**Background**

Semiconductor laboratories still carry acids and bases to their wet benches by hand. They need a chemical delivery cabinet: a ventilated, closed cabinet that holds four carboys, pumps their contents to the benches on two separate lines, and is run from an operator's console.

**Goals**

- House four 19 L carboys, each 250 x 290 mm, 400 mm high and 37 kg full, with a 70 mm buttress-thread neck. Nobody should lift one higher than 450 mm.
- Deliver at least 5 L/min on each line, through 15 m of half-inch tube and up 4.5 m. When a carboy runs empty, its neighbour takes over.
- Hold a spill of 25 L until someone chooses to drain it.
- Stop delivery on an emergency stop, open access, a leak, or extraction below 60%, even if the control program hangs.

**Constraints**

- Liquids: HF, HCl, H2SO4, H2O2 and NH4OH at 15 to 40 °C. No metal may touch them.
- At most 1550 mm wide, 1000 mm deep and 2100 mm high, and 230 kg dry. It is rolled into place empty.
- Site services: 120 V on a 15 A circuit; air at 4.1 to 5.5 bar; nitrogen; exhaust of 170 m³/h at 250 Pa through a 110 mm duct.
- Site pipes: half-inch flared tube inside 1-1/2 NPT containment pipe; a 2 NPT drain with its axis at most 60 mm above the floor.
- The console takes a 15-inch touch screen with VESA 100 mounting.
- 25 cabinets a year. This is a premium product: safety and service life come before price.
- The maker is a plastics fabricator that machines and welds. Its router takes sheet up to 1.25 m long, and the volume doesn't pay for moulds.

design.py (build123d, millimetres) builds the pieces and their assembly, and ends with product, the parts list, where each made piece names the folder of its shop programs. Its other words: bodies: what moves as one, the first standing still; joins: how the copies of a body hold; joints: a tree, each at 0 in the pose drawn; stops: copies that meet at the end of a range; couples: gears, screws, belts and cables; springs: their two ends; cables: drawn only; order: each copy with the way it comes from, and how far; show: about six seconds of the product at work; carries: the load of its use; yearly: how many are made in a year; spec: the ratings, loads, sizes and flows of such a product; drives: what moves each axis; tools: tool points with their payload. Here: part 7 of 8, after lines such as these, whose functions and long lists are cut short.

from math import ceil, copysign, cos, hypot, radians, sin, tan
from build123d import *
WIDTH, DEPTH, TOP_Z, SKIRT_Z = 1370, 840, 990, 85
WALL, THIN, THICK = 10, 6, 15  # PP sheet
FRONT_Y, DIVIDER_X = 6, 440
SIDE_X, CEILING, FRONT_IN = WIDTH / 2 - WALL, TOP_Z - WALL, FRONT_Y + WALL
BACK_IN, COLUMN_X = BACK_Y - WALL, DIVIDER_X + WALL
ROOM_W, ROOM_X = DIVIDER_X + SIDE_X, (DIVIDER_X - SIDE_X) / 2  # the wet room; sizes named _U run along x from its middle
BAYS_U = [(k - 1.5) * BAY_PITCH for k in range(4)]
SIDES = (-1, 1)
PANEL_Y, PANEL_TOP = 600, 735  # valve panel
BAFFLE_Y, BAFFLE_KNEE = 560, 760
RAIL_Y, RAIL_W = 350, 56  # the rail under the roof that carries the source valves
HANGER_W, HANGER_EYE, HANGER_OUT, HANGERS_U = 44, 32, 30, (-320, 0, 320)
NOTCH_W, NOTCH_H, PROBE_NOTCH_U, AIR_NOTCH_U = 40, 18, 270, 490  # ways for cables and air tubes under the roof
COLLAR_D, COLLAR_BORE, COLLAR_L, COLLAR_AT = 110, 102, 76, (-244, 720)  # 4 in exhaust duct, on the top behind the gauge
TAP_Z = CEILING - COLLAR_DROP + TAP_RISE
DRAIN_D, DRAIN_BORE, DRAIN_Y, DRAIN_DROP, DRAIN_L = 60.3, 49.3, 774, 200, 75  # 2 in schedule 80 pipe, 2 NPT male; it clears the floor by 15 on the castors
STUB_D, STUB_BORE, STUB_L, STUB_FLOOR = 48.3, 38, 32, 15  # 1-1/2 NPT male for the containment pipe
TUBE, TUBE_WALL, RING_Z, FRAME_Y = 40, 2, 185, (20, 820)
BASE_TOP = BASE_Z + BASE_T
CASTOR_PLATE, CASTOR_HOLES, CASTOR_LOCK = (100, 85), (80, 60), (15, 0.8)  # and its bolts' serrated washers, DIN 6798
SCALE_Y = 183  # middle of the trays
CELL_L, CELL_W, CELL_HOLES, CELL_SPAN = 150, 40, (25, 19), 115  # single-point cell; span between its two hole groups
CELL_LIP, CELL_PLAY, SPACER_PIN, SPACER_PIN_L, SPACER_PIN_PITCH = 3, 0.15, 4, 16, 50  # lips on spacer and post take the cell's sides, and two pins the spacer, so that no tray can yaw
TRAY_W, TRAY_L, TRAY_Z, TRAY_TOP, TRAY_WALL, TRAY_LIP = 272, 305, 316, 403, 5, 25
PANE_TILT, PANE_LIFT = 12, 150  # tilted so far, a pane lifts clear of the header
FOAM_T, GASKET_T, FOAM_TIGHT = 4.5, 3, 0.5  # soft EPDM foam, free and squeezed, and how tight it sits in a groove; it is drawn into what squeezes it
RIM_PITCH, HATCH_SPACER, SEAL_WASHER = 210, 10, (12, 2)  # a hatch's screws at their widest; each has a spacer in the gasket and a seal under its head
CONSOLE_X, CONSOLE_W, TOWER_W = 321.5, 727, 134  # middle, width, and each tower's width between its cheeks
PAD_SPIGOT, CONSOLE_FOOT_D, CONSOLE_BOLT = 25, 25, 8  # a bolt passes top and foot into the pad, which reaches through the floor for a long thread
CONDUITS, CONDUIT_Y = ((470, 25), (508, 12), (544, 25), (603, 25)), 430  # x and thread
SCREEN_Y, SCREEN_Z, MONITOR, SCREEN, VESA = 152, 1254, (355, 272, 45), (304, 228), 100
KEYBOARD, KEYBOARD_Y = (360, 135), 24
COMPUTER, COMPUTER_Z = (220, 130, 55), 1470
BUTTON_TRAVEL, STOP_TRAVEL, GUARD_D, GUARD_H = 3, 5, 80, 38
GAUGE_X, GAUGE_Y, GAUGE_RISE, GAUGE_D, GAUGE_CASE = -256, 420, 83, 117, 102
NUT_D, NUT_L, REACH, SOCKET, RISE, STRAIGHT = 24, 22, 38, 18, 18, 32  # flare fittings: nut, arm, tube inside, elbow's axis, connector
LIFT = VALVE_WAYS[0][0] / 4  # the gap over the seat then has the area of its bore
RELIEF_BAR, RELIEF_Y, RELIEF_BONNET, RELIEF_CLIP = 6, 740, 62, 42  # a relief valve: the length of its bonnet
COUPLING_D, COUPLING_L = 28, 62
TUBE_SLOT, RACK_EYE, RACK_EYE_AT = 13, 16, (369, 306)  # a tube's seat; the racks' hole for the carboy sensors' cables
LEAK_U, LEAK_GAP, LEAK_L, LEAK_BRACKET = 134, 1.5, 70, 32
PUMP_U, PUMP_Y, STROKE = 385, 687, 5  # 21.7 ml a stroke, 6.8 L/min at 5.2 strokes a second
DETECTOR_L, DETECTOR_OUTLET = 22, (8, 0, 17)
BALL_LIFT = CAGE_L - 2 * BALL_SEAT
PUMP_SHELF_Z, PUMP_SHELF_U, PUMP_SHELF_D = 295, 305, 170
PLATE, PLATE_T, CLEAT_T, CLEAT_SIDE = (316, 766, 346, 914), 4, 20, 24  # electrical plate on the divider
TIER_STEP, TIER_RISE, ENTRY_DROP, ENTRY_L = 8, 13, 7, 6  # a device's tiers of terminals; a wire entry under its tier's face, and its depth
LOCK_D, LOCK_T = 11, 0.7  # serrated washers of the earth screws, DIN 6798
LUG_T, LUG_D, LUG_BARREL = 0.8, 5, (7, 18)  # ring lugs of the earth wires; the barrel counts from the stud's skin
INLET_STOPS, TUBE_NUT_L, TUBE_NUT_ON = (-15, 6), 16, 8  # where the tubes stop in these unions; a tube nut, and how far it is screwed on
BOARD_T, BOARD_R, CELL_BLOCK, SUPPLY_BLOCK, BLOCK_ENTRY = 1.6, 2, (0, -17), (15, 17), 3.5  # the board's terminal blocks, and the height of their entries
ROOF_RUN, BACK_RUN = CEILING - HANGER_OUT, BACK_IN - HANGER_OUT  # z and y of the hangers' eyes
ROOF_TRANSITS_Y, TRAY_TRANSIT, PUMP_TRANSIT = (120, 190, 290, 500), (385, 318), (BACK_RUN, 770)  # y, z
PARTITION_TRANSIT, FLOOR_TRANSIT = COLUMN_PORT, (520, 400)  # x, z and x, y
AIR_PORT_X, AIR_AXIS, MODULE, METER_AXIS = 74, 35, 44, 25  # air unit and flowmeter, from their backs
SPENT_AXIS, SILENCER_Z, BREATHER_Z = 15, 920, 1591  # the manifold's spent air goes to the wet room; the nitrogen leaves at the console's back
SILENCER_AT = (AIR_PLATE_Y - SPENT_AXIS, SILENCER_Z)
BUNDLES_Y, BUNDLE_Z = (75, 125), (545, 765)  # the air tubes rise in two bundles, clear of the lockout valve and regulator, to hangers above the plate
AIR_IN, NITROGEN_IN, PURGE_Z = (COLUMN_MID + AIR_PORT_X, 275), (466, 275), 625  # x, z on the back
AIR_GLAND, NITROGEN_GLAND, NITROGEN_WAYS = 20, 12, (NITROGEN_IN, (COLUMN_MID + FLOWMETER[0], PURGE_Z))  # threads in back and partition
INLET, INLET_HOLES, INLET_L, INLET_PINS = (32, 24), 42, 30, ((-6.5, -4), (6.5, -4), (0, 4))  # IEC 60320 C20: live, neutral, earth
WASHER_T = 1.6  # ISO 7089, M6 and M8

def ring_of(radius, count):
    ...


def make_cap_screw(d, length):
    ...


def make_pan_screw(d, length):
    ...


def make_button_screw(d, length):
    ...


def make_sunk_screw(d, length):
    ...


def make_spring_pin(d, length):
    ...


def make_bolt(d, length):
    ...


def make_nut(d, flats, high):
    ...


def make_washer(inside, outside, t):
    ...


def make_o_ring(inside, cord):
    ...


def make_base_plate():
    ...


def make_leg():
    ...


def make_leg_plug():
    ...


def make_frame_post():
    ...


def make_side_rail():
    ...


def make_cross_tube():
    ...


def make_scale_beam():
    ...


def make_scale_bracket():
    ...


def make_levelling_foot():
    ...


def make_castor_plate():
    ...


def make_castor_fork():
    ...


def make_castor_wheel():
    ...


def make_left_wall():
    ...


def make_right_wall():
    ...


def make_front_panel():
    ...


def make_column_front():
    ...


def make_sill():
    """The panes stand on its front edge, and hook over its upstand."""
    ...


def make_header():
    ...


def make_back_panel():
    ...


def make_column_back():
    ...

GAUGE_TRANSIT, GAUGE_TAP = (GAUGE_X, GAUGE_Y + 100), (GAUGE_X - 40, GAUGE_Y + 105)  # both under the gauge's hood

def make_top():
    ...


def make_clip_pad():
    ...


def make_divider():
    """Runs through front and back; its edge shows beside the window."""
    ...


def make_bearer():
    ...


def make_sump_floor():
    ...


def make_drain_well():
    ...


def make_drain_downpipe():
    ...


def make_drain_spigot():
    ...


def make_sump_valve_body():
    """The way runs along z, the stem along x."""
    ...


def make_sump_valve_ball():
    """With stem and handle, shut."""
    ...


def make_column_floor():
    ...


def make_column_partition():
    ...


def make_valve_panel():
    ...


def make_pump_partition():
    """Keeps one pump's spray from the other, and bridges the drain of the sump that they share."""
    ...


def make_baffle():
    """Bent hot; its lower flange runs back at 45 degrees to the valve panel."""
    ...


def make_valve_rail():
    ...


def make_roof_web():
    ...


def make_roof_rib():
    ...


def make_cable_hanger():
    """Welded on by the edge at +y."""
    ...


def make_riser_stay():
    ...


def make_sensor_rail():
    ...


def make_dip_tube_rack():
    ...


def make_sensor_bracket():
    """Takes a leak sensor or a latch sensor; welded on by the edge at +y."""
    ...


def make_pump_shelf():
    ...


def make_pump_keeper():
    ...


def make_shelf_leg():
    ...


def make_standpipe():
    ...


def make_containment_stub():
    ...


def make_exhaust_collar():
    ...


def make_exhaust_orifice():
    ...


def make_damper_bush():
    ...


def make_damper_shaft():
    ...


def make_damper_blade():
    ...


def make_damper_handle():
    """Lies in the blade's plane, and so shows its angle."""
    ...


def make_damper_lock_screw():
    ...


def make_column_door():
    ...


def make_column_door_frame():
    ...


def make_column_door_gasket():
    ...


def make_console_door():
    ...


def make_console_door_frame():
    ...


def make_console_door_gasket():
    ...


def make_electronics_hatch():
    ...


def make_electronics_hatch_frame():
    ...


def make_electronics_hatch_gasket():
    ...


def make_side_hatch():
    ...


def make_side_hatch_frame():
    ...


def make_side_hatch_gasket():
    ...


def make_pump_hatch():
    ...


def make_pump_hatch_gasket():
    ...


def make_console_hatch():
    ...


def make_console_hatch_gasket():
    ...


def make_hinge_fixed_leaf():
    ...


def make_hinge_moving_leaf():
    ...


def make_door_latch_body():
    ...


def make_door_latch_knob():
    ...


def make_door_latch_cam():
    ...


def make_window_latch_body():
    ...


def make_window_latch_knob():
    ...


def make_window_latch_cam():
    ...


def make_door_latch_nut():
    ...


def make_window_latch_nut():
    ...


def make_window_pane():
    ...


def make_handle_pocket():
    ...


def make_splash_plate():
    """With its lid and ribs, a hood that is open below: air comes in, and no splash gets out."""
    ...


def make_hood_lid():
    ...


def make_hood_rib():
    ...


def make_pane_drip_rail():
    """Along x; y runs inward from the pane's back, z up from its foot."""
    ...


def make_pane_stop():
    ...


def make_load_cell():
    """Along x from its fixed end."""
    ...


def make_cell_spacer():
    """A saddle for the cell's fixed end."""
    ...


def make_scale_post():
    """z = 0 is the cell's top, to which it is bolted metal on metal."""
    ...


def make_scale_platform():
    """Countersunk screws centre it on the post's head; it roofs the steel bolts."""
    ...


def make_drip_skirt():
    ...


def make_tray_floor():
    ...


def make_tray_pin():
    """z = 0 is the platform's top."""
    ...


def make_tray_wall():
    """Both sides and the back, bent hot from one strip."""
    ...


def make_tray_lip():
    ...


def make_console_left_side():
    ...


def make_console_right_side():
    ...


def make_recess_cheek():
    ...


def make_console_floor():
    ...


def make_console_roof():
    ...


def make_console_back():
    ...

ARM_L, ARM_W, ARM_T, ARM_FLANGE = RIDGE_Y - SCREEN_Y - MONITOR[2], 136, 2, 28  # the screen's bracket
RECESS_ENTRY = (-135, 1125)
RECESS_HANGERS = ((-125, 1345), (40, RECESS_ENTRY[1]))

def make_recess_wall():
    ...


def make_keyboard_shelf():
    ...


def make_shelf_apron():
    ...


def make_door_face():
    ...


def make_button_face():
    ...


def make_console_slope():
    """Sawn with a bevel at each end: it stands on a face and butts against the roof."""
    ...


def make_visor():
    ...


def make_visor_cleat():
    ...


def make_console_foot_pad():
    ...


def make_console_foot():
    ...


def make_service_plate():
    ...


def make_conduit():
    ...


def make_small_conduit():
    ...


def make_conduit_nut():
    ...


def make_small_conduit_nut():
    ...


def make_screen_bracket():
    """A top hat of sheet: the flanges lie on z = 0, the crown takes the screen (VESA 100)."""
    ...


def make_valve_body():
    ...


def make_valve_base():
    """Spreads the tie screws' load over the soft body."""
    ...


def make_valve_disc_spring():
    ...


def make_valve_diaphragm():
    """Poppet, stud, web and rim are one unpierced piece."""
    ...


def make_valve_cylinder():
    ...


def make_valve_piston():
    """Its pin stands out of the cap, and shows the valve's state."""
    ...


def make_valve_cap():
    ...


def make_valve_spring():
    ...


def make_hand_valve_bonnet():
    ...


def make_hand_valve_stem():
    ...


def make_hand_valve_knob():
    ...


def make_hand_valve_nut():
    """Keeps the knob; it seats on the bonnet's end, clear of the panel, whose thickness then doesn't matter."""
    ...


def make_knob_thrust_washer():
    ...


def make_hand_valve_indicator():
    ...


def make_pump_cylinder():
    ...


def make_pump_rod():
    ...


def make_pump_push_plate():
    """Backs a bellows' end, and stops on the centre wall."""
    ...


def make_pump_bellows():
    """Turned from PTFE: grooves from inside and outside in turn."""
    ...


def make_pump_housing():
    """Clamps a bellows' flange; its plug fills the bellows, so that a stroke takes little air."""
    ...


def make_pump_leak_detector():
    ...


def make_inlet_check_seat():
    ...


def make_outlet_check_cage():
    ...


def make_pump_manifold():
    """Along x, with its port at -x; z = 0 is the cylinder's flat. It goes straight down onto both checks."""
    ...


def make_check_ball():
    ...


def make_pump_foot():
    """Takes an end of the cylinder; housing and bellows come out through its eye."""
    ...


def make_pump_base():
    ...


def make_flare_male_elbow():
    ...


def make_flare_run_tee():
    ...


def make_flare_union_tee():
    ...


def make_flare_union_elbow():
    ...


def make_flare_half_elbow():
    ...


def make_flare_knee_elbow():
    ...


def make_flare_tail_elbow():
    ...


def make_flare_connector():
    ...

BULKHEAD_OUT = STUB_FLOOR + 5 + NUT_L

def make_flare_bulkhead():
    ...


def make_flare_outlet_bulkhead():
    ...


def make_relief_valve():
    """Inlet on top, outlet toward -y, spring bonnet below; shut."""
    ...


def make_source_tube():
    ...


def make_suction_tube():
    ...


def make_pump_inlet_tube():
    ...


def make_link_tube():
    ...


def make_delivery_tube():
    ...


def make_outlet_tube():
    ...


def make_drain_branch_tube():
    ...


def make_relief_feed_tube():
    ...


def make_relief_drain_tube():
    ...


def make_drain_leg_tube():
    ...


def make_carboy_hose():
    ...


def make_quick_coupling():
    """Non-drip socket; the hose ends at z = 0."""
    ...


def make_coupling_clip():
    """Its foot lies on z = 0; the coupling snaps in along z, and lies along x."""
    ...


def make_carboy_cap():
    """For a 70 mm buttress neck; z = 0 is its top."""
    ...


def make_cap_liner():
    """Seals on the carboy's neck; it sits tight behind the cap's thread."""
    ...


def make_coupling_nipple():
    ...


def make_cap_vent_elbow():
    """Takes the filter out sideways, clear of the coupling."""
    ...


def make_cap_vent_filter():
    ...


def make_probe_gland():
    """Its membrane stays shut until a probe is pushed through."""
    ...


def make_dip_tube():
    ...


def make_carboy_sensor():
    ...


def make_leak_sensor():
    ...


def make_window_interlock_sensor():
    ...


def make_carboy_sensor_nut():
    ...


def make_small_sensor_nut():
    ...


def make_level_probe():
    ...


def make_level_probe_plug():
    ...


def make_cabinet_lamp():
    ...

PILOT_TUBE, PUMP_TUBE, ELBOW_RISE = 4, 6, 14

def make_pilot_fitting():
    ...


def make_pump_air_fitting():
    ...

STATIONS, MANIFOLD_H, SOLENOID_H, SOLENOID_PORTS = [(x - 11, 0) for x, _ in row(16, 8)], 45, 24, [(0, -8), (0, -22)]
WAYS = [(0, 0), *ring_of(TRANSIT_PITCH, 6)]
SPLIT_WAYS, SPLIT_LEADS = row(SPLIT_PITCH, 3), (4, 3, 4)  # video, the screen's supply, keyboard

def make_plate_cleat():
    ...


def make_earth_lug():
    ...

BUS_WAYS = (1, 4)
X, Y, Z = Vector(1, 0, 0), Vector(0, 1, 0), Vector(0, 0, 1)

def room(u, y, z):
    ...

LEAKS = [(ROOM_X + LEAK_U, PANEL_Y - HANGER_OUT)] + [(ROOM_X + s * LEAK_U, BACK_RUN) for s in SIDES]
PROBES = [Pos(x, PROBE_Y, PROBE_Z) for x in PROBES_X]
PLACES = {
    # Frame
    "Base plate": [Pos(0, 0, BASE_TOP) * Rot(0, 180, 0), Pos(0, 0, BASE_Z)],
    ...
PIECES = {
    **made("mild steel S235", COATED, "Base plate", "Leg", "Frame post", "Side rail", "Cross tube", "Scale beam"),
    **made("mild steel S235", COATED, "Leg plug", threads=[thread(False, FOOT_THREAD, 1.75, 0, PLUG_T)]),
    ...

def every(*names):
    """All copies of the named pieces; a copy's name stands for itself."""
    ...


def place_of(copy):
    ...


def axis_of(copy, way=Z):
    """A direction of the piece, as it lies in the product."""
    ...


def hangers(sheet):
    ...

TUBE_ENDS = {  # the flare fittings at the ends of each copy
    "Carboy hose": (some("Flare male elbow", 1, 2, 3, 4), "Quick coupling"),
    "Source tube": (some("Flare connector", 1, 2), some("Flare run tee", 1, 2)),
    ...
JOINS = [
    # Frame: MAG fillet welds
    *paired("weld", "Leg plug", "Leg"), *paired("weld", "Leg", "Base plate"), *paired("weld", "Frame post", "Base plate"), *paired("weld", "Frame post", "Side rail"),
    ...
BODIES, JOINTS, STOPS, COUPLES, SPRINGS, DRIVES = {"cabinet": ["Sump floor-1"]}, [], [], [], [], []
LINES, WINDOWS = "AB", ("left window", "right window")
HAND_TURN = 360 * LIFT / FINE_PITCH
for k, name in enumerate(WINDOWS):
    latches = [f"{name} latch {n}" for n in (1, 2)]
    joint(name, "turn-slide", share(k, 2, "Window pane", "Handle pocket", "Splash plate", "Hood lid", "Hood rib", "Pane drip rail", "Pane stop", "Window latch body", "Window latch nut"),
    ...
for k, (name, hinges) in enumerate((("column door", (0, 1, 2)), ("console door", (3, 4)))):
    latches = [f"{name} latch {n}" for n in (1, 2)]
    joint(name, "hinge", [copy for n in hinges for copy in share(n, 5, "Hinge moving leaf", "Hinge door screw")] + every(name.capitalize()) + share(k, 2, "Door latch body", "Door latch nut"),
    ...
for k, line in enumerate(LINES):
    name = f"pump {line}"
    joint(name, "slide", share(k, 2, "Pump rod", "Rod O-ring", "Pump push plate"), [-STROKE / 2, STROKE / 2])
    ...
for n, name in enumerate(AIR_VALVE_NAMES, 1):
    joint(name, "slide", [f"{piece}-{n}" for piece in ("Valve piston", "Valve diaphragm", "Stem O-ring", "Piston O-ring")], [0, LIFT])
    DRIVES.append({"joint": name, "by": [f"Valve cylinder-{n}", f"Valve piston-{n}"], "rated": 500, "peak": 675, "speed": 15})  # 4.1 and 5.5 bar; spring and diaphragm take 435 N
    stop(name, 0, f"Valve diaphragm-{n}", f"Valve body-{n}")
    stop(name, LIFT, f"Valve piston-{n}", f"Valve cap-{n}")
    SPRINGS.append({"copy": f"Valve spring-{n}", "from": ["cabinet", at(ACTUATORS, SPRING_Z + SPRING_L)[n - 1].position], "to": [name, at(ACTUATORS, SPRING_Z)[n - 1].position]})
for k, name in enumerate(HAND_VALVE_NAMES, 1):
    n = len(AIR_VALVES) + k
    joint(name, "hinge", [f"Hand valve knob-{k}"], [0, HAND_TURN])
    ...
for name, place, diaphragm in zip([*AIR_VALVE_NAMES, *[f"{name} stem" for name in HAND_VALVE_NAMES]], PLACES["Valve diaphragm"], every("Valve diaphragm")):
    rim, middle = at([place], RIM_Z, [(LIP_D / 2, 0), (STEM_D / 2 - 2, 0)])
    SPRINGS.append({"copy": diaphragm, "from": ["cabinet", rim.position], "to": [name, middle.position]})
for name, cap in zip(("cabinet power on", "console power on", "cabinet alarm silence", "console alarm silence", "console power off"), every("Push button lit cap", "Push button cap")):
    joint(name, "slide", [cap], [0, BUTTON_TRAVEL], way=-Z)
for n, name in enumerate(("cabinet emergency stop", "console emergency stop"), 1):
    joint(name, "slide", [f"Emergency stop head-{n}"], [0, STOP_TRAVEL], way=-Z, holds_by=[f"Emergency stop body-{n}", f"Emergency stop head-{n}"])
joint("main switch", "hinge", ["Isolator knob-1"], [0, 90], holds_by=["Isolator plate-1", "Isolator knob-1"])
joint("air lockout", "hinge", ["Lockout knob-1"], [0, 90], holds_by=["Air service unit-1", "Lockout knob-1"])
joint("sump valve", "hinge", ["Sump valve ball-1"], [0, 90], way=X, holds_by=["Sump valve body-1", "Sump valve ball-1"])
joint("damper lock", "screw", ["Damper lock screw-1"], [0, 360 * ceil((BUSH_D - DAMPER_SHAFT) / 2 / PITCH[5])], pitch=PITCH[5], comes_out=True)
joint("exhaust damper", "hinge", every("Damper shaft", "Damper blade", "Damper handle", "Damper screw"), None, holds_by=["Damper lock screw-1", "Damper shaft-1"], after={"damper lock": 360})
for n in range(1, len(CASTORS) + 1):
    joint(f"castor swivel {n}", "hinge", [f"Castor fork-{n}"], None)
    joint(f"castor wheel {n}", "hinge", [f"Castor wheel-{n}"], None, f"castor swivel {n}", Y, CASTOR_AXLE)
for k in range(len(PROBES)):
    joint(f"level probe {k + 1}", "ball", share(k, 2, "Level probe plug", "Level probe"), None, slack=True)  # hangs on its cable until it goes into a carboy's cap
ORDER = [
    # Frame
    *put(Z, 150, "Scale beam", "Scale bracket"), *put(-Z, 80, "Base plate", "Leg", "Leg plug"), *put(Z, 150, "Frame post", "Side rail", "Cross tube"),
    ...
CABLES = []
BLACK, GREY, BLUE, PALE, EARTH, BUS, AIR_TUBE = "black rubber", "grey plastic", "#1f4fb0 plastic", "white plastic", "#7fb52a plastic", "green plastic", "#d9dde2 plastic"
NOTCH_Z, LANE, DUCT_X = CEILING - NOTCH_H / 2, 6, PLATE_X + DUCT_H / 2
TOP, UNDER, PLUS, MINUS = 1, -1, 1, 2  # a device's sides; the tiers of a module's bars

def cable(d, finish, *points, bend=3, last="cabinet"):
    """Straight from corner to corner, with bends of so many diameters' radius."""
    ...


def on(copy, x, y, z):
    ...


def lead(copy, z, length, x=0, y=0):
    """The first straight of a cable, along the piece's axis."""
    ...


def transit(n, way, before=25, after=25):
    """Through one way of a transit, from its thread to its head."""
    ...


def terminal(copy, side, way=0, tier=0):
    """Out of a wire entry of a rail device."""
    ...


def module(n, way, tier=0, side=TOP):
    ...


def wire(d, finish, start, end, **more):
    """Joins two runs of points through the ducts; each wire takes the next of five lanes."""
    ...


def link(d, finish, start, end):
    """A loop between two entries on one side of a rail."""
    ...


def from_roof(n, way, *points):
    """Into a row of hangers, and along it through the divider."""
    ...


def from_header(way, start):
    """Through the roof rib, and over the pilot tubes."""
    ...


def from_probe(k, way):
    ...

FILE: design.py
def gathered(n, way, x, middle):
    """A close bundle about a y and z, from an x to the divider, where it fans out into a transit."""
    y, z = [value + 0.4 * off for value, off in zip(middle, WAYS[way])]
    return [Vector(x, y, z), Vector(DIVIDER_X - 55, y, z), *transit(n, way, 15, 30 + 4 * way)]


def from_pumps(way, start):
    """Up the back panel, and along its lower hangers."""
    run = gathered(9, way, min(start[0].X, DIVIDER_X - 70), (PUMP_TRANSIT[0] + LANE, PUMP_TRANSIT[1]))
    return [*start, (run[0].X, run[0].Y, start[-1].Z + 40), *run]


def from_tray(k, way):
    """Through the eyes of the dip tube racks."""
    start = lead(f"Carboy sensor-{k + 1}", 55, 14)
    run = gathered(5, way, start[0].X, RACK_EYE_AT)
    return [*start, (run[0].X, start[1].Y, run[0].Z), *run]


def from_column(way, *points):
    """Up beside the right wall, through the partition, and across to the top duct."""
    inlet, (x, z) = transit(6, way)[0], WAYS[way]
    across = [(inlet.X, points[-1].Y, points[-1].Z)] * (abs(inlet.X - points[-1].X) > 30)
    return [*points, *across, (inlet.X, points[-1].Y, inlet.Z), (inlet.X, CONDUIT_Y - 39 - x, inlet.Z), (DUCT_X - z, CONDUIT_Y - 39 - x, inlet.Z)]


def from_console(n, x, y, *points):
    """Down the n-th conduit; from the last one, across to the top duct."""
    run = [(CONDUITS[n][0] + x, CONDUIT_Y + y, z) for z in (points[-1].Z, ROOF_RUN)]
    return [*points, *run, *[(DUCT_X + x, CONDUIT_Y + 36 + 3 * y, ROOF_RUN)] * (n == 3)]


def from_rear(copy, z, length, x=0, y=0):
    """From a part in the column's back, across to the rear duct."""
    start = lead(copy, z, -length, x, y)
    return [*start, (DUCT_X + 2 * x, start[1].Y, start[1].Z)]


def contacts(copy, length=25):
    return lead(copy, -44, -length, 5, 14)


def computer(x):
    return [on("Computer-1", x, -COMPUTER[1] / 2 - drop, 20) for drop in (-ENTRY_L, 45)]


def split_way(way):
    """Through the recess wall and one way of the split entry."""
    return lead("Split entry insert-1", -WALL - 25, WALL + 25 + HANGER_OUT, *SPLIT_WAYS[way])


def monitor(x, way):
    return [on("Monitor case-1", x, -101, 10), on("Monitor case-1", x, RECESS_ENTRY[1] - SCREEN_Z, 10), *split_way(way)]


def board_block(k, spot, length):
    """Out of one of an amplifier's terminal blocks, over the nearest edge."""
    return [on(f"Scale amplifier board-{k + 1}", spot[0], spot[1] + copysign(out, spot[1]), BOARD_T + BLOCK_ENTRY) for out in (2, length)]


def lug(copy, length, d=6):
    return [on(copy, d / 2 + x, 0, LUG_D / 2) for x in (LUG_BARREL[0] + 2, LUG_BARREL[1] + length)]


# Field cables, by module and way
GAUGE_LINES = [[Vector(top.X, GAUGE_Y + 60, top.Z), top, foot] for way, drop in ((2, HANGER_OUT + 10), (1, CEILING - TAP_Z)) for foot, top in [transit(8, way, drop, GAUGE_RISE - 16)]]
FIELD = {
    (1, 0): from_column(6, *contacts("Emergency stop contacts-1", 40)),
    (1, 1): from_console(2, 0, 6, *contacts("Emergency stop contacts-2")),
    (1, 2): from_rear("Signal socket-3", -24, 20),
    (1, 8): from_console(3, 0, -5, *contacts("Push button contacts-5")),
    (1, 9): from_column(2, *contacts("Push button contacts-1", 18)),
    (1, 10): from_console(3, 0, 0, *contacts("Push button contacts-4")),
    (1, 11): from_roof(4, 6, *GAUGE_LINES[0]),
    **{(2, 2 * k): from_header(way, on(f"Window interlock sensor-{k + 1}", 0, 0, 45)) for k, way in enumerate((0, 2))},
    (2, 4): from_roof(4, 1, *lead("Leak sensor-1", LEAK_L, 60), Vector(LEAKS[0][0], BAFFLE_Y - LANE, BAFFLE_KNEE - 40), Vector(LEAKS[0][0], BAFFLE_Y - LANE, ROOF_RUN)),
    **{(2, 5 + k): from_pumps(way, lead(f"Leak sensor-{k + 2}", LEAK_L, 30)) for k, way in enumerate((1, 4))},
    (2, 7): from_pumps(0, lead("Leak sensor-4", LEAK_L, 30)),
    **{(2, 8 + k): from_pumps(way, [on(f"Pump leak detector-{k + 1}", *DETECTOR_OUTLET) + Y * out for out in (0, 75)]) for k, way in enumerate((2, 3, 6, 5))},
    **{(3, k): from_header(way, on(f"Bay lamp body-{k + 1}", 0, 0, -45)) for k, way in enumerate((6, 1, 4, 3))},
    (3, 4): from_roof(4, 5, *[on("Cabinet lamp-1", 40, y, 10) for y in (-15, -60)]),
    (3, 5): from_console(2, 0, -4, *lead("Light tower base-1", 0, -60)),
    (3, 10): from_console(0, 0, 4, *computer(-70)),
    (3, 11): from_console(0, 0, -4, *monitor(-120, 1), place_of(hangers("Recess wall")[1]).position + X * 40),
    **{(4, k): from_tray(k, way) for k, way in enumerate((4, 3, 5, 0))},
    (4, 4): from_column(5, *[on("Air service unit-1", -MODULE, y, AIR_AXIS + 35) for y in (15, 110)]),
    (4, 5): from_column(1, *contacts("Push button contacts-2")),
    (4, 6): from_console(3, 0, 5, *contacts("Push button contacts-3")),
    **{(4, 8 + k): board_block(k, SUPPLY_BLOCK, 9) for k in range(4)},
    (5, 0): from_column(4, *[on("Solenoid manifold-1", 70, y, 15) for y in (23, 60)]),
    **{(5, 10 + k): from_probe(k, way) for k, way in enumerate((0, 3))},
}
for (n, way), run in FIELD.items():
    probe = [f"level probe {k + 1}" for k, place in enumerate(PROBES) if (run[0] - place.position).length < 1]
    wire(3, BLACK, module(n, way, side=UNDER), run, last=(probe or ["cabinet"])[0])
for k, relay in enumerate(every("Interface relay")):  # three pairs from each bench's socket
    wire(3, GREY, terminal(relay, TOP), from_rear(f"Signal socket-{k // 3 + 1}", -24, 12 + LANE * (k % 3), *ring_of(4, 3)[k % 3]))
wire(4, BUS, terminal("Controller-1", UNDER, BUS_WAYS[0]), from_column(0, *lead("Service port shell-1", -24, -30)))
wire(4, BUS, terminal("Controller-1", UNDER, BUS_WAYS[1]), from_console(1, 0, 0, *computer(-90)))

# Load cells: through the hangers under the sump and the column's floor, and up into the amplifiers
for k, way in enumerate((2, 3, 6, 5)):
    start, (inlet, outlet), end = on(f"Load cell-{k + 1}", 4, 0, CELL_W / 2), transit(7, way, 30 + WAYS[way][0] / 2, 60 - LANE * 2 * k), board_block(k, CELL_BLOCK, 9)[0]
    y, z = FLOOR_TRANSIT[1] + WAYS[way][1] / 2, inlet.Z + 15
    cable(5, GREY, start, start + Y * 20, (start.X, y, z), (DIVIDER_X - 60, y, z), inlet, outlet, (end.X, end.Y, outlet.Z), end)

# Mains and earth
for way, (x, y), colour in zip((1, 0), INLET_PINS, (BLACK, PALE)):
    tab, (low, high) = on("Mains inlet-1", x, y, 2 - INLET_L), [on("Isolator switch-1", 1.5 * x, side * 30, -45) for side in SIDES]
    over = high + Z * (35 + LANE * way)
    cable(3, colour, tab, (tab.X, low.Y, tab.Z), low)
    wire(3, colour, [high, over, (DUCT_X, over.Y, over.Z)], terminal("Main breaker-1", TOP, way))
    wire(2.5, colour, terminal("Main breaker-1", UNDER, way), terminal("Power supply-1", UNDER, way + 2))
for way, run in enumerate((terminal("Power supply-1", UNDER), lug("Earth lug-2", 4), [*lug("Earth lug-1", 20), (*FLOOR_TRANSIT, BASE_TOP + 20), (*FLOOR_TRANSIT, PLATE[2] - 10)],
                           from_rear("Mains inlet-1", 2 - INLET_L, 30, *INLET_PINS[2]))):
    wire(3, EARTH, run, terminal("Earth block-1", UNDER, way))
wire(2.5, EARTH, terminal("Power supply-1", TOP, 3), terminal("Earth block-1", TOP))
for way, run in enumerate((lug("Air inlet earth tag-1", 90, AIR_GLAND), lug("Nitrogen inlet earth tag-1", 70, NITROGEN_GLAND)), 1):
    wire(3, EARTH, [*run, (DUCT_X, run[1].Y, run[1].Z)], terminal("Earth block-1", TOP, way))

# 24 V and 0 V
for n in (1, 2):
    wire(2.5, BLUE, terminal("Power supply-1", TOP, n - 1), terminal(f"Control breaker-{n}", TOP))
link(2.5, BLUE, terminal("Control breaker-2", TOP), terminal("Control breaker-3", TOP))
for way in (10, 11):
    wire(2.5, BLUE, terminal("Control breaker-3", UNDER), module(3, way))
wire(2.5, BLUE, terminal("Control breaker-1", UNDER), terminal("Contactor-1", UNDER, 2))
link(2.5, BLUE, terminal("Contactor-1", TOP, 2), terminal("Contactor-1", TOP, 0))
wire(2.5, BLUE, terminal("Contactor-1", UNDER, 0), terminal("Digital module-1", UNDER, 11, 1))
for k, (bar, colour, source) in enumerate(((PLUS, BLUE, terminal("Control breaker-2", UNDER)), (MINUS, PALE, terminal("Power supply-1", TOP, 2)))):
    wire(2.5, colour, source, module(5, 11, bar))
    for n in range(1, 5):
        link(2.5, colour, module(n, 10, bar), module(n + 1, 0, bar))
    for n, load in enumerate((terminal("Safety controller-1", UNDER, k, 1), terminal("Controller-1", TOP, k), terminal("Digital module-1", TOP, k, 1), terminal("Analogue module-1", TOP, 6 + k),
                              terminal("Alarm output module-1", TOP, k)), 1):
        wire(2, colour, module(n, 2, bar), load)
    wire(2, colour, module(3, 4, bar), terminal("Controller-1", UNDER, 22 + k))  # the controller's outputs
wire(2, PALE, module(4, 4, MINUS), terminal("Digital module-1", UNDER, 10, 1))
wire(2, PALE, module(1, 4, MINUS), terminal("Contactor-1", UNDER, 4))

# Signals
SIGNALS = (  # a module and its ways; a device, its side, first way and tier
    (1, (0, 3, 4, 7, 8, 9, 10, 11), "Safety controller-1", UNDER, 0, 0),
    (2, range(8), "Safety controller-1", TOP, 0, 0), (2, range(8, 12), "Safety controller-1", UNDER, 2, 1),
    (3, range(4), "Controller-1", UNDER, 6, 0), (3, range(4, 10), "Alarm output module-1", UNDER, 0, 0),
    (4, range(7), "Digital module-1", TOP, 0, 0), (4, range(8, 12), "Analogue module-1", TOP, 0, 0),
    (5, range(10), "Digital module-1", UNDER, 0, 1), (5, (10, 11), "Controller-1", TOP, 6, 0))
for n, ways, device, side, first, tier in SIGNALS:
    for k, way in enumerate(ways):
        wire(1.6, BLUE, module(n, way), terminal(device, side, first + k, tier))
wire(2, BLUE, module(1, 4, PLUS), terminal("Contactor-1", UNDER, 3))

for way in (3, 4):  # NC contact and coil
    wire(2, BLUE, terminal("Safety controller-1", TOP, way + 3, 1), terminal("Contactor-1", TOP, way))
for way in range(4):  # stop, window, leak, exhaust
    wire(1.6, BLUE, terminal("Safety controller-1", TOP, way, 1), terminal("Controller-1", TOP, 8 + way))
for k, relay in enumerate(every("Interface relay")):
    request = k % 3 == 2
    wire(1.6, BLUE, terminal(relay, UNDER), terminal("Controller-1", TOP, 18 + k // 3) if request else terminal("Controller-1", UNDER, 10 + k))
    wire(1.6, BLUE if request else PALE, terminal(relay, UNDER, 0, 1), module(2, 3 + k, PLUS if request else MINUS))

# Console
for x, rise, points in ((30, -9, monitor(-100, 0)), (50, -3, [*[on("Keyboard-1", -150, KEYBOARD[1] + y, 12) for y in (0, 25)], *split_way(2)]),
                        (70, 3, lead("USB socket-1", -24, -30)), (90, 9, lead("USB socket-2", -24, -30, -LANE))):
    socket, z, beside = computer(x)[0], RECESS_HANGERS[0][1] + rise, CONSOLE_X + RECESS_HANGERS[0][0] - 18
    cable(4, BLACK, *points, (points[-1].X, socket.Y, points[-1].Z), (min(points[-1].X, beside), socket.Y, z), (socket.X, socket.Y, z), socket)


# Air, nitrogen and the gauge's tapping
def from_manifold(valve, port, n, way, d, x):
    """Out of a solenoid valve, up through the divider's hangers, and through the divider to an x in the wet room."""
    start, inlet = lead(valve, SOLENOID_H - 10, 75 + 14 * port, *SOLENOID_PORTS[port]), transit(n, way)[0]
    y, out = WAYS[way]
    bundle = [(COLUMN_X + HANGER_OUT + 0.8 * out, BUNDLES_Y[n - 1] + 0.8 * y, z + 15 * s) for z, s in zip(BUNDLE_Z, SIDES)]
    return [*start, *bundle, (COLUMN_X + 44 + 12 * d + out, inlet.Y, inlet.Z), (x, inlet.Y, inlet.Z)]


def to_rear(valve, port, way, d, lane, level, foot, *rest):
    """On through web and baffle; to the far side, along the back panel's upper hangers; then down to the foot."""
    x, z = ROOM_X + AIR_NOTCH_U + 8 * lane, NOTCH_Z + 4 * level
    y, low = BACK_RUN + 8 * lane, ROOF_RUN + 4 * level
    across = [(x, y, low), (foot.X, y, low), (foot.X, foot.Y, PUMP_TRANSIT[1])] if foot.X < ROOM_X + PUMP_SHELF_U / 2 else [(foot.X, foot.Y, z)]
    cable(d, AIR_TUBE, *from_manifold(valve, port, 1, way, PUMP_TUBE, x), (x, ROOF_TRANSITS_Y[1] + 14, z), (x, PANEL_Y, z), *across, foot, *rest, bend=10 * PUMP_TUBE / d)


for k, way in enumerate((4, 0, 1, 2)):
    end, turn = lead(f"Pilot fitting-{k + 1}", 4, 55)
    cable(PILOT_TUBE, AIR_TUBE, *from_manifold(f"Pilot solenoid valve-{k + 1}", 0, 2, way, PILOT_TUBE, end.X), (end.X, RAIL_Y - 90, NOTCH_Z), (end.X, turn.Y, NOTCH_Z), turn, end, bend=10)
for k, way in enumerate((0, 5)):
    to_rear(f"Pilot solenoid valve-{k + 5}", 0, way, PILOT_TUBE, 0, -SIDES[k], on(f"Pilot fitting-{k + 5}", 0, 0, 4))
for k, way in enumerate((2, 1, 3, 4)):
    to_rear(f"Solenoid valve-{k // 2 + 1}", k % 2, way, PUMP_TUBE, -SIDES[k // 2], -SIDES[k % 2], *[on(f"Pump air fitting-{k + 1}", 0, out, ELBOW_RISE) for out in (140, 6)])
AIR_PORTS = [on("Air service unit-1", s * AIR_PORT_X, -12, AIR_AXIS) for s in SIDES]
MANIFOLD_PORTS = [on("Solenoid manifold-1", -AIR_PORT_X, 17, z) for z in (AIR_AXIS, SPENT_AXIS)]
METER_PORTS = [on("Nitrogen flowmeter-1", 0, s * 35, METER_AXIS) for s in SIDES]
cable(12.7, "stainless", on("Air inlet-1", 0, 0, INLET_STOPS[0]), (AIR_IN[0], AIR_PORTS[1].Y, AIR_IN[1]), AIR_PORTS[1])
cable(12.7, "stainless", AIR_PORTS[0], MANIFOLD_PORTS[0])
cable(12.7, "stainless", MANIFOLD_PORTS[1], (MANIFOLD_PORTS[1].X, *SILENCER_AT), on("Air silencer-1", 0, 0, 6))
cable(6.35, "stainless", on("Nitrogen inlet-1", 0, 0, INLET_STOPS[0]), (NITROGEN_IN[0], METER_PORTS[0].Y, NITROGEN_IN[1]), (NITROGEN_IN[0], METER_PORTS[0].Y, METER_PORTS[0].Z - 45), METER_PORTS[0] - Z * 45, METER_PORTS[0])
cable(6.35, "stainless", METER_PORTS[1], (METER_PORTS[1].X, METER_PORTS[1].Y, PURGE_Z), on("Purge diffuser-1", 0, 0, 6))
cable(PILOT_TUBE, AIR_TUBE, *GAUGE_LINES[1], *lead("Gauge tap fitting-1", 4, 55)[::-1], bend=10)
cable(PILOT_TUBE, AIR_TUBE, (GAUGE_TAP[0], GAUGE_Y + 60, TOP_Z + GAUGE_RISE), *lead("Gauge tap fitting-2", 4, GAUGE_RISE - 4)[::-1], bend=10)

ALL_LATCHES = [j["name"] for j in JOINTS if " latch " in j["name"]]


def panes(motion, to):
    return {f"{name}.{motion}": to for name in WINDOWS}


def sources(*bays):
    """The valves of those bays open, and the outlet valves with them; the others shut."""
    return {"move": {**{f"source valve {bay}": LIFT * (bay in bays) for bay in (1, 2, 3, 4)}, **{f"outlet valve {line}": LIFT * bool(bays) for line in LINES}}, "seconds": 0.2}


def pump_stroke(side):
    """Both rods go to one end: the chambers on that side fill, the others deliver."""
    balls = {f"{port} check {n}": BALL_LIFT * ((s == side) == (port == "inlet")) for n, s in enumerate(SIDES * 2, 1) for port in ("inlet", "outlet")}
    return {"move": {**{f"pump {line}": side * STROKE / 2 for line in LINES}, **balls}, "seconds": 0.25}


SHOW = [
    {"move": dict.fromkeys(ALL_LATCHES, 90), "seconds": 0.3},
    {"move": {**panes("turn", PANE_TILT), "column door": 110, "console door": 110}, "seconds": 0.8},
    {"move": panes("slide", PANE_LIFT), "seconds": 0.5},
    {"move": {f"isolation valve {line}": HAND_TURN for line in LINES}, "seconds": 0.8},
    {"move": panes("slide", 0), "seconds": 0.4},
    {"move": {**panes("turn", 0), "column door": 0, "console door": 0}, "seconds": 0.6},
    {"move": dict.fromkeys(ALL_LATCHES, 0), "seconds": 0.3},
    {"move": {"console power on": BUTTON_TRAVEL}, "seconds": 0.1},
    {"light": True, "seconds": 0.2},
    {"move": {"console power on": 0}, "seconds": 0.1},
    sources(2, 3), *map(pump_stroke, (1, -1, 1, -1)),
    sources(1, 4), *map(pump_stroke, (1, -1, 1, -1)),
    sources(),
]

WETTED = every("Valve body", "Valve diaphragm", "Relief valve", "Pump manifold", "Check O-ring", "Check nose O-ring", "Pump cylinder", "Pump rod", "Rod O-ring", "Pump push plate", "Pump bellows", "Wet side O-ring",
               "Inlet check seat", "Outlet check cage", "Check ball", "Quick coupling", "Coupling nipple", "Dip tube", *TUBE_ENDS, *[name for name in PLACES if name.startswith("Flare")])


def mate(copy, name, z):
    return [copy, name, on(copy, 0, 0, z), axis_of(copy)]


def flow(k, bay, outlet, valves):
    """From a bay's coupling through the pump to a bulkhead, a little over the pressure of a pump stalled on full air; the last of the valves shuts it."""
    opened = {f"source valve {bay}": LIFT, **{f"{port} check {2 * k + n}": BALL_LIFT for n in (1, 2) for port in ("inlet", "outlet")}, **valves}
    return {"of": "acid", "bar": 4.6, "in": on(f"Quick coupling-{bay}", 0, 0, COUPLING_L - SOCKET - 4), "out": on(f"{outlet}-{k + 1}", 0, 0, 4 - BULKHEAD_OUT),
            "open": opened, "shut": {**opened, list(valves)[-1]: 0}, "bore": 6}


# Before service, a line is flushed from a carboy of water, through hose, source valve and pump, to its drain
FLOW_PATHS = [*[flow(k, 2 + k, "Flare outlet bulkhead", {f"isolation valve {line}": HAND_TURN, f"outlet valve {line}": LIFT}) for k, line in enumerate(LINES)],
              *[flow(k, 1 + 3 * k, "Flare bulkhead", {f"drain valve {line}": HAND_TURN}) for k, line in enumerate(LINES)],
              {"of": "acid", "bar": 0.05, "in": on("Drain well-1", 0, 0, 20), "out": on("Drain spigot-1", 0, 0, DRAIN_L - 4), "open": {"sump valve": 90}, "shut": {"sump valve": 0}, "bore": 25}]


product = {
    "name": "Four-bay carboy chemical delivery cabinet",
    "yearly": 25,
    "pieces": PIECES,
    "bodies": BODIES,
    "joins": JOINS,
    "joints": JOINTS,
    "stops": STOPS,
    "couples": COUPLES,
    "springs": SPRINGS,
    "drives": DRIVES,
    "tools": [{"on": tray, "at": room(u, SCALE_Y, TRAY_Z + WALL), "payload_kg": 37} for tray, u in zip(every("Tray floor"), BAYS_U)],  # a full carboy
    "carries": [{"on": [tray], "newtons": 365} for tray in every("Tray floor")],
    "cables": CABLES,
    "order": ORDER,
    "show": SHOW,
    "spec": {
        "grams": 200000,
        "volts": 120,
        "watts": 200,
        "size": [WIDTH, None, 1850],
        "bar": 4.1,
        "range_c": [15, 40],
        "wetted": WETTED,
        "meets": ["HF", "HCl", "H2SO4", "H2O2", "NH4OH"],
        "flows": FLOW_PATHS,
        "loads": [{"in": cylinder, "bar": RELIEF_BAR} for cylinder in every("Pump cylinder")],
        "mates": [mate("Drain spigot-1", "2 NPT", DRAIN_L), *[mate(stub, "1-1/2 NPT", STUB_L) for stub in every("Containment stub")], mate("Exhaust collar-1", "exhaust duct 110", COLLAR_L),
                  mate("Carboy cap-1", "Rp3/8", 0), mate("Screen bracket-1", "VESA 100", ARM_L), ["Dip tube-1", "tube 12.7"]],
    },
}


def placed(name, piece):
    return [place * piece for place in PLACES[name]]


if __name__ == "__main__":
    assembly = Compound(children=[
        *placed("Base plate", make_base_plate()),  # Base plate
        *placed("Leg", make_leg()),  # Leg
        *placed("Leg plug", make_leg_plug()),  # Leg plug
        *placed("Frame post", make_frame_post()),  # Frame post
        *placed("Side rail", make_side_rail()),  # Side rail
        *placed("Cross tube", make_cross_tube()),  # Cross tube
        *placed("Scale beam", make_scale_beam()),  # Scale beam
        *placed("Scale bracket", make_scale_bracket()),  # Scale bracket
        *placed("Levelling foot", make_levelling_foot()),  # Levelling foot
        *placed("Foot lock nut", make_nut(12, 18, 6)),  # Foot lock nut
        *placed("Castor plate", make_castor_plate()),  # Castor plate
        *placed("Castor fork", make_castor_fork()),  # Castor fork
        *placed("Castor wheel", make_castor_wheel()),  # Castor wheel
        *placed("Castor washer", make_washer(8.4, *CASTOR_LOCK)),  # Castor washer
        *placed("Castor bolt", make_bolt(8, 12)),  # Castor bolt
        *placed("Earth screw", make_bolt(6, 12)),  # Earth screw
        *placed("Earth lug", make_earth_lug()),  # Earth lug
        *placed("Earth washer", make_washer(6.4, LOCK_D, LOCK_T)),  # Earth washer
        *placed("Earth nut", make_nut(6, 10, 5.2)),  # Earth nut
        *placed("Bearer", make_bearer()),  # Bearer
        *placed("Bearer bolt", make_bolt(6, 55)),  # Bearer bolt
        *placed("Bearer sleeve", make_washer(6.4, 12, TUBE)),  # Bearer sleeve
        *placed("Sump floor", make_sump_floor()),  # Sump floor
        *placed("Standpipe", make_standpipe()),  # Standpipe
        *placed("Drain downpipe", make_drain_downpipe()),  # Drain downpipe
        *placed("Drain spigot", make_drain_spigot()),  # Drain spigot
        *placed("Drain well", make_drain_well()),  # Drain well
        *placed("Sump valve body", make_sump_valve_body()),  # Sump valve body
        *placed("Sump valve ball", make_sump_valve_ball()),  # Sump valve ball
        *placed("Left wall", make_left_wall()),  # Left wall
        *placed("Right wall", make_right_wall()),  # Right wall
        *placed("Divider", make_divider()),  # Divider
        *placed("Front panel", make_front_panel()),  # Front panel
        *placed("Column front", make_column_front()),  # Column front
        *placed("Sill", make_sill()),  # Sill
        *placed("Header", make_header()),  # Header
        *placed("Back panel", make_back_panel()),  # Back panel
        *placed("Column back", make_column_back()),  # Column back
        *placed("Top", make_top()),  # Top
        *placed("Clip pad", make_clip_pad()),  # Clip pad
        *placed("Column floor", make_column_floor()),  # Column floor
        *placed("Column partition", make_column_partition()),  # Column partition
        *placed("Valve panel", make_valve_panel()),  # Valve panel
        *placed("Pump partition", make_pump_partition()),  # Pump partition
        *placed("Baffle", make_baffle()),  # Baffle
        *placed("Valve rail", make_valve_rail()),  # Valve rail
        *placed("Roof web", make_roof_web()),  # Roof web
        *placed("Roof rib", make_roof_rib()),  # Roof rib
        *placed("Cable hanger", make_cable_hanger()),  # Cable hanger
        *placed("Riser stay", make_riser_stay()),  # Riser stay
        *placed("Sensor rail", make_sensor_rail()),  # Sensor rail
        *placed("Dip tube rack", make_dip_tube_rack()),  # Dip tube rack
        *placed("Sensor bracket", make_sensor_bracket()),  # Sensor bracket
        *placed("Pump shelf", make_pump_shelf()),  # Pump shelf
        *placed("Shelf leg", make_shelf_leg()),  # Shelf leg
        *placed("Pump keeper", make_pump_keeper()),  # Pump keeper
        *placed("Exhaust collar", make_exhaust_collar()),  # Exhaust collar
        *placed("Exhaust orifice", make_exhaust_orifice()),  # Exhaust orifice
        *placed("Gauge tap fitting", make_pilot_fitting()),  # Gauge tap fitting
        *placed("Damper bush", make_damper_bush()),  # Damper bush
        *placed("Damper shaft", make_damper_shaft()),  # Damper shaft
        *placed("Damper blade", make_damper_blade()),  # Damper blade
        *placed("Damper handle", make_damper_handle()),  # Damper handle
        *placed("Damper screw", make_pan_screw(4, 12)),  # Damper screw
        *placed("Damper lock screw", make_damper_lock_screw()),  # Damper lock screw
        *placed("Containment stub", make_containment_stub()),  # Containment stub
        *placed("Plate cleat", make_plate_cleat()),  # Plate cleat
        *placed("Column door", make_column_door()),  # Column door
        *placed("Column door frame", make_column_door_frame()),  # Column door frame
        *placed("Column door gasket", make_column_door_gasket()),  # Column door gasket
        *placed("Console door", make_console_door()),  # Console door
        *placed("Console door frame", make_console_door_frame()),  # Console door frame
        *placed("Console door gasket", make_console_door_gasket()),  # Console door gasket
        *placed("Hinge fixed leaf", make_hinge_fixed_leaf()),  # Hinge fixed leaf
        *placed("Hinge moving leaf", make_hinge_moving_leaf()),  # Hinge moving leaf
        *placed("Hinge frame screw", make_button_screw(3, 10)),  # Hinge frame screw
        *placed("Hinge door screw", make_button_screw(3, 10)),  # Hinge door screw
        *placed("Door latch body", make_door_latch_body()),  # Door latch body
        *placed("Door latch knob", make_door_latch_knob()),  # Door latch knob
        *placed("Door latch cam", make_door_latch_cam()),  # Door latch cam
        *placed("Door latch nut", make_door_latch_nut()),  # Door latch nut
        *placed("Electronics hatch", make_electronics_hatch()),  # Electronics hatch
        *placed("Electronics hatch frame", make_electronics_hatch_frame()),  # Electronics hatch frame
        *placed("Electronics hatch gasket", make_electronics_hatch_gasket()),  # Electronics hatch gasket
        *placed("Side hatch", make_side_hatch()),  # Side hatch
        *placed("Side hatch frame", make_side_hatch_frame()),  # Side hatch frame
        *placed("Side hatch gasket", make_side_hatch_gasket()),  # Side hatch gasket
        *placed("Side hatch screw", make_pan_screw(5, 25)),  # Side hatch screw
        *placed("Pump hatch", make_pump_hatch()),  # Pump hatch
        *placed("Pump hatch gasket", make_pump_hatch_gasket()),  # Pump hatch gasket
        *placed("Console hatch", make_console_hatch()),  # Console hatch
        *placed("Console hatch gasket", make_console_hatch_gasket()),  # Console hatch gasket
        *placed("Rear hatch screw", make_pan_screw(5, 25)),  # Rear hatch screw
        *placed("Hatch spacer", make_washer(5.3, HATCH_SPACER, GASKET_T)),  # Hatch spacer
        *placed("Hatch washer", make_washer(5.1, *SEAL_WASHER)),  # Hatch washer
        *placed("Window pane", make_window_pane()),  # Window pane
        *placed("Handle pocket", make_handle_pocket()),  # Handle pocket
        *placed("Splash plate", make_splash_plate()),  # Splash plate
        *placed("Hood lid", make_hood_lid()),  # Hood lid
        *placed("Hood rib", make_hood_rib()),  # Hood rib
        *placed("Pane drip rail", make_pane_drip_rail()),  # Pane drip rail
        *placed("Pane stop", make_pane_stop()),  # Pane stop
        *placed("Window latch body", make_window_latch_body()),  # Window latch body
        *placed("Window latch knob", make_window_latch_knob()),  # Window latch knob
        *placed("Window latch cam", make_window_latch_cam()),  # Window latch cam
        *placed("Window latch nut", make_window_latch_nut()),  # Window latch nut
        *placed("Load cell", make_load_cell()),  # Load cell
        *placed("Cell spacer", make_cell_spacer()),  # Cell spacer
        *placed("Cell spacer pin", make_spring_pin(SPACER_PIN, SPACER_PIN_L)),  # Cell spacer pin
        *placed("Load cell screw", make_cap_screw(6, 30)),  # Load cell screw
        *placed("Overload stop screw", make_bolt(6, 25)),  # Overload stop screw
        *placed("Overload stop nut", make_nut(6, 10, 5.2)),  # Overload stop nut
        *placed("Scale post", make_scale_post()),  # Scale post
        *placed("Scale platform", make_scale_platform()),  # Scale platform
        *placed("Drip skirt", make_drip_skirt()),  # Drip skirt
        *placed("Platform screw", make_cap_screw(6, 100)),  # Platform screw
        *placed("Platform top screw", make_sunk_screw(6, 20)),  # Platform top screw
        *placed("Tray floor", make_tray_floor()),  # Tray floor
        *placed("Tray pin", make_tray_pin()),  # Tray pin
        *placed("Tray wall", make_tray_wall()),  # Tray wall
        *placed("Tray lip", make_tray_lip()),  # Tray lip
        *placed("Valve body", make_valve_body()),  # Valve body
        *placed("Valve diaphragm", make_valve_diaphragm()),  # Valve diaphragm
        *placed("Valve base", make_valve_base()),  # Valve base
        *placed("Valve disc spring", make_valve_disc_spring()),  # Valve disc spring
        *placed("Valve tie screw", make_cap_screw(4, 50)),  # Valve tie screw
        *placed("Valve cylinder", make_valve_cylinder()),  # Valve cylinder
        *placed("Valve piston", make_valve_piston()),  # Valve piston
        *placed("Valve cap", make_valve_cap()),  # Valve cap
        *placed("Valve spring", make_valve_spring()),  # Valve spring
        *placed("Stem O-ring", make_o_ring(11.5, 1.5)),  # Stem O-ring
        *placed("Piston O-ring", make_o_ring(37.5, 2.5)),  # Piston O-ring
        *placed("Pilot fitting", make_pilot_fitting()),  # Pilot fitting
        *placed("Valve screw", make_cap_screw(4, 20)),  # Valve screw
        *placed("Hand valve bonnet", make_hand_valve_bonnet()),  # Hand valve bonnet
        *placed("Hand valve stem", make_hand_valve_stem()),  # Hand valve stem
        *placed("Hand valve knob", make_hand_valve_knob()),  # Hand valve knob
        *placed("Knob thrust washer", make_knob_thrust_washer()),  # Knob thrust washer
        *placed("Hand valve nut", make_hand_valve_nut()),  # Hand valve nut
        *placed("Hand valve indicator", make_hand_valve_indicator()),  # Hand valve indicator
        *placed("Hand valve screw", make_cap_screw(4, 20)),  # Hand valve screw
        *placed("Relief valve", make_relief_valve()),  # Relief valve
        *placed("Pump cylinder", make_pump_cylinder()),  # Pump cylinder
        *placed("Pump rod", make_pump_rod()),  # Pump rod
        *placed("Rod O-ring", make_o_ring(12.5, 2)),  # Rod O-ring
        *placed("Pump push plate", make_pump_push_plate()),  # Pump push plate
        *placed("Pump bellows", make_pump_bellows()),  # Pump bellows
        *placed("Wet side O-ring", make_o_ring(85, 3)),  # Wet side O-ring
        *placed("Air side O-ring", make_o_ring(60, 3)),  # Air side O-ring
        *placed("Pump housing", make_pump_housing()),  # Pump housing
        *placed("Pump foot", make_pump_foot()),  # Pump foot
        *placed("Pump foot screw", make_cap_screw(6, 25)),  # Pump foot screw
        *placed("Pump base", make_pump_base()),  # Pump base
        *placed("Inlet check seat", make_inlet_check_seat()),  # Inlet check seat
        *placed("Outlet check cage", make_outlet_check_cage()),  # Outlet check cage
        *placed("Check O-ring", make_o_ring(16.5, 2)),  # Check O-ring
        *placed("Check nose O-ring", make_o_ring(22.5, 2)),  # Check nose O-ring
        *placed("Pump manifold", make_pump_manifold()),  # Pump manifold
        *placed("Pump manifold screw", make_cap_screw(6, 60)),  # Pump manifold screw
        *placed("Check ball", make_check_ball()),  # Check ball
        *placed("Pump leak detector", make_pump_leak_detector()),  # Pump leak detector
        *placed("Pump air fitting", make_pump_air_fitting()),  # Pump air fitting
        *placed("Pump base washer", make_washer(6.4, 12, WASHER_T)),  # Pump base washer
        *placed("Pump base bolt", make_cap_screw(6, 30)),  # Pump base bolt
        *placed("Flare male elbow", make_flare_male_elbow()),  # Flare male elbow
        *placed("Flare run tee", make_flare_run_tee()),  # Flare run tee
        *placed("Flare connector", make_flare_connector()),  # Flare connector
        *placed("Flare union tee", make_flare_union_tee()),  # Flare union tee
        *placed("Flare union elbow", make_flare_union_elbow()),  # Flare union elbow
        *placed("Flare half elbow", make_flare_half_elbow()),  # Flare half elbow
        *placed("Flare knee elbow", make_flare_knee_elbow()),  # Flare knee elbow
        *placed("Flare tail elbow", make_flare_tail_elbow()),  # Flare tail elbow
        *placed("Flare bulkhead", make_flare_bulkhead()),  # Flare bulkhead
        *placed("Flare outlet bulkhead", make_flare_outlet_bulkhead()),  # Flare outlet bulkhead
        *placed("Source tube", make_source_tube()),  # Source tube
        *placed("Suction tube", make_suction_tube()),  # Suction tube
        *placed("Pump inlet tube", make_pump_inlet_tube()),  # Pump inlet tube
        *placed("Link tube", make_link_tube()),  # Link tube
        *placed("Delivery tube", make_delivery_tube()),  # Delivery tube
        *placed("Outlet tube", make_outlet_tube()),  # Outlet tube
        *placed("Drain branch tube", make_drain_branch_tube()),  # Drain branch tube
        *placed("Relief feed tube", make_relief_feed_tube()),  # Relief feed tube
        *placed("Relief drain tube", make_relief_drain_tube()),  # Relief drain tube
        *placed("Drain leg tube", make_drain_leg_tube()),  # Drain leg tube
        *placed("Carboy hose", make_carboy_hose()),  # Carboy hose
        *placed("Quick coupling", make_quick_coupling()),  # Quick coupling
        *placed("Coupling clip", make_coupling_clip()),  # Coupling clip
        *placed("Clip screw", make_pan_screw(4, 12)),  # Clip screw
        *placed("Carboy cap", make_carboy_cap()),  # Carboy cap
        *placed("Cap liner", make_cap_liner()),  # Cap liner
        *placed("Coupling nipple", make_coupling_nipple()),  # Coupling nipple
        *placed("Cap vent elbow", make_cap_vent_elbow()),  # Cap vent elbow
        *placed("Cap vent filter", make_cap_vent_filter()),  # Cap vent filter
        *placed("Probe gland", make_probe_gland()),  # Probe gland
        *placed("Dip tube", make_dip_tube()),  # Dip tube
        *placed("Carboy sensor", make_carboy_sensor()),  # Carboy sensor
        *placed("Leak sensor", make_leak_sensor()),  # Leak sensor
        *placed("Window interlock sensor", make_window_interlock_sensor()),  # Window interlock sensor
        *placed("Carboy sensor nut", make_carboy_sensor_nut()),  # Carboy sensor nut
        *placed("Small sensor nut", make_small_sensor_nut()),  # Small sensor nut
        *placed("Level probe", make_level_probe()),  # Level probe
        *placed("Level probe plug", make_level_probe_plug()),  # Level probe plug
        *placed("Cabinet lamp", make_cabinet_lamp()),  # Cabinet lamp
        *placed("Lamp screw", make_pan_screw(4, 12)),  # Lamp screw
        *placed("Console floor", make_console_floor()),  # Console floor
        *placed("Console left side", make_console_left_side()),  # Console left side
        *placed("Console right side", make_console_right_side()),  # Console right side
        *placed("Recess cheek", make_recess_cheek()),  # Recess cheek
        *placed("Recess wall", make_recess_wall()),  # Recess wall

        *placed("Console back", make_console_back()),  # Console back
        *placed("Console roof", make_console_roof()),  # Console roof
        *placed("Keyboard shelf", make_keyboard_shelf()),  # Keyboard shelf
        *placed("Shelf apron", make_shelf_apron()),  # Shelf apron
        *placed("Door face", make_door_face()),  # Door face
        *placed("Button face", make_button_face()),  # Button face
        *placed("Console slope", make_console_slope()),  # Console slope
        *placed("Service plate", make_service_plate()),  # Service plate
        *placed("Visor", make_visor()),  # Visor
        *placed("Visor cleat", make_visor_cleat()),  # Visor cleat
        *placed("Visor screw", make_pan_screw(6, 20)),  # Visor screw
        *placed("Console foot pad", make_console_foot_pad()),  # Console foot pad
        *placed("Console foot", make_console_foot()),  # Console foot
        *placed("Console bolt washer", make_washer(8.4, 16, WASHER_T)),  # Console bolt washer
        *placed("Console bolt", make_cap_screw(CONSOLE_BOLT, 45)),  # Console bolt
        *placed("Conduit", make_conduit()),  # Conduit
        *placed("Conduit nut", make_conduit_nut()),  # Conduit nut
        *placed("Small conduit", make_small_conduit()),  # Small conduit
        *placed("Small conduit nut", make_small_conduit_nut()),  # Small conduit nut
        *placed("Screen bracket", make_screen_bracket()),  # Screen bracket
        *placed("Screen bracket screw", make_cap_screw(5, 12)),  # Screen bracket screw
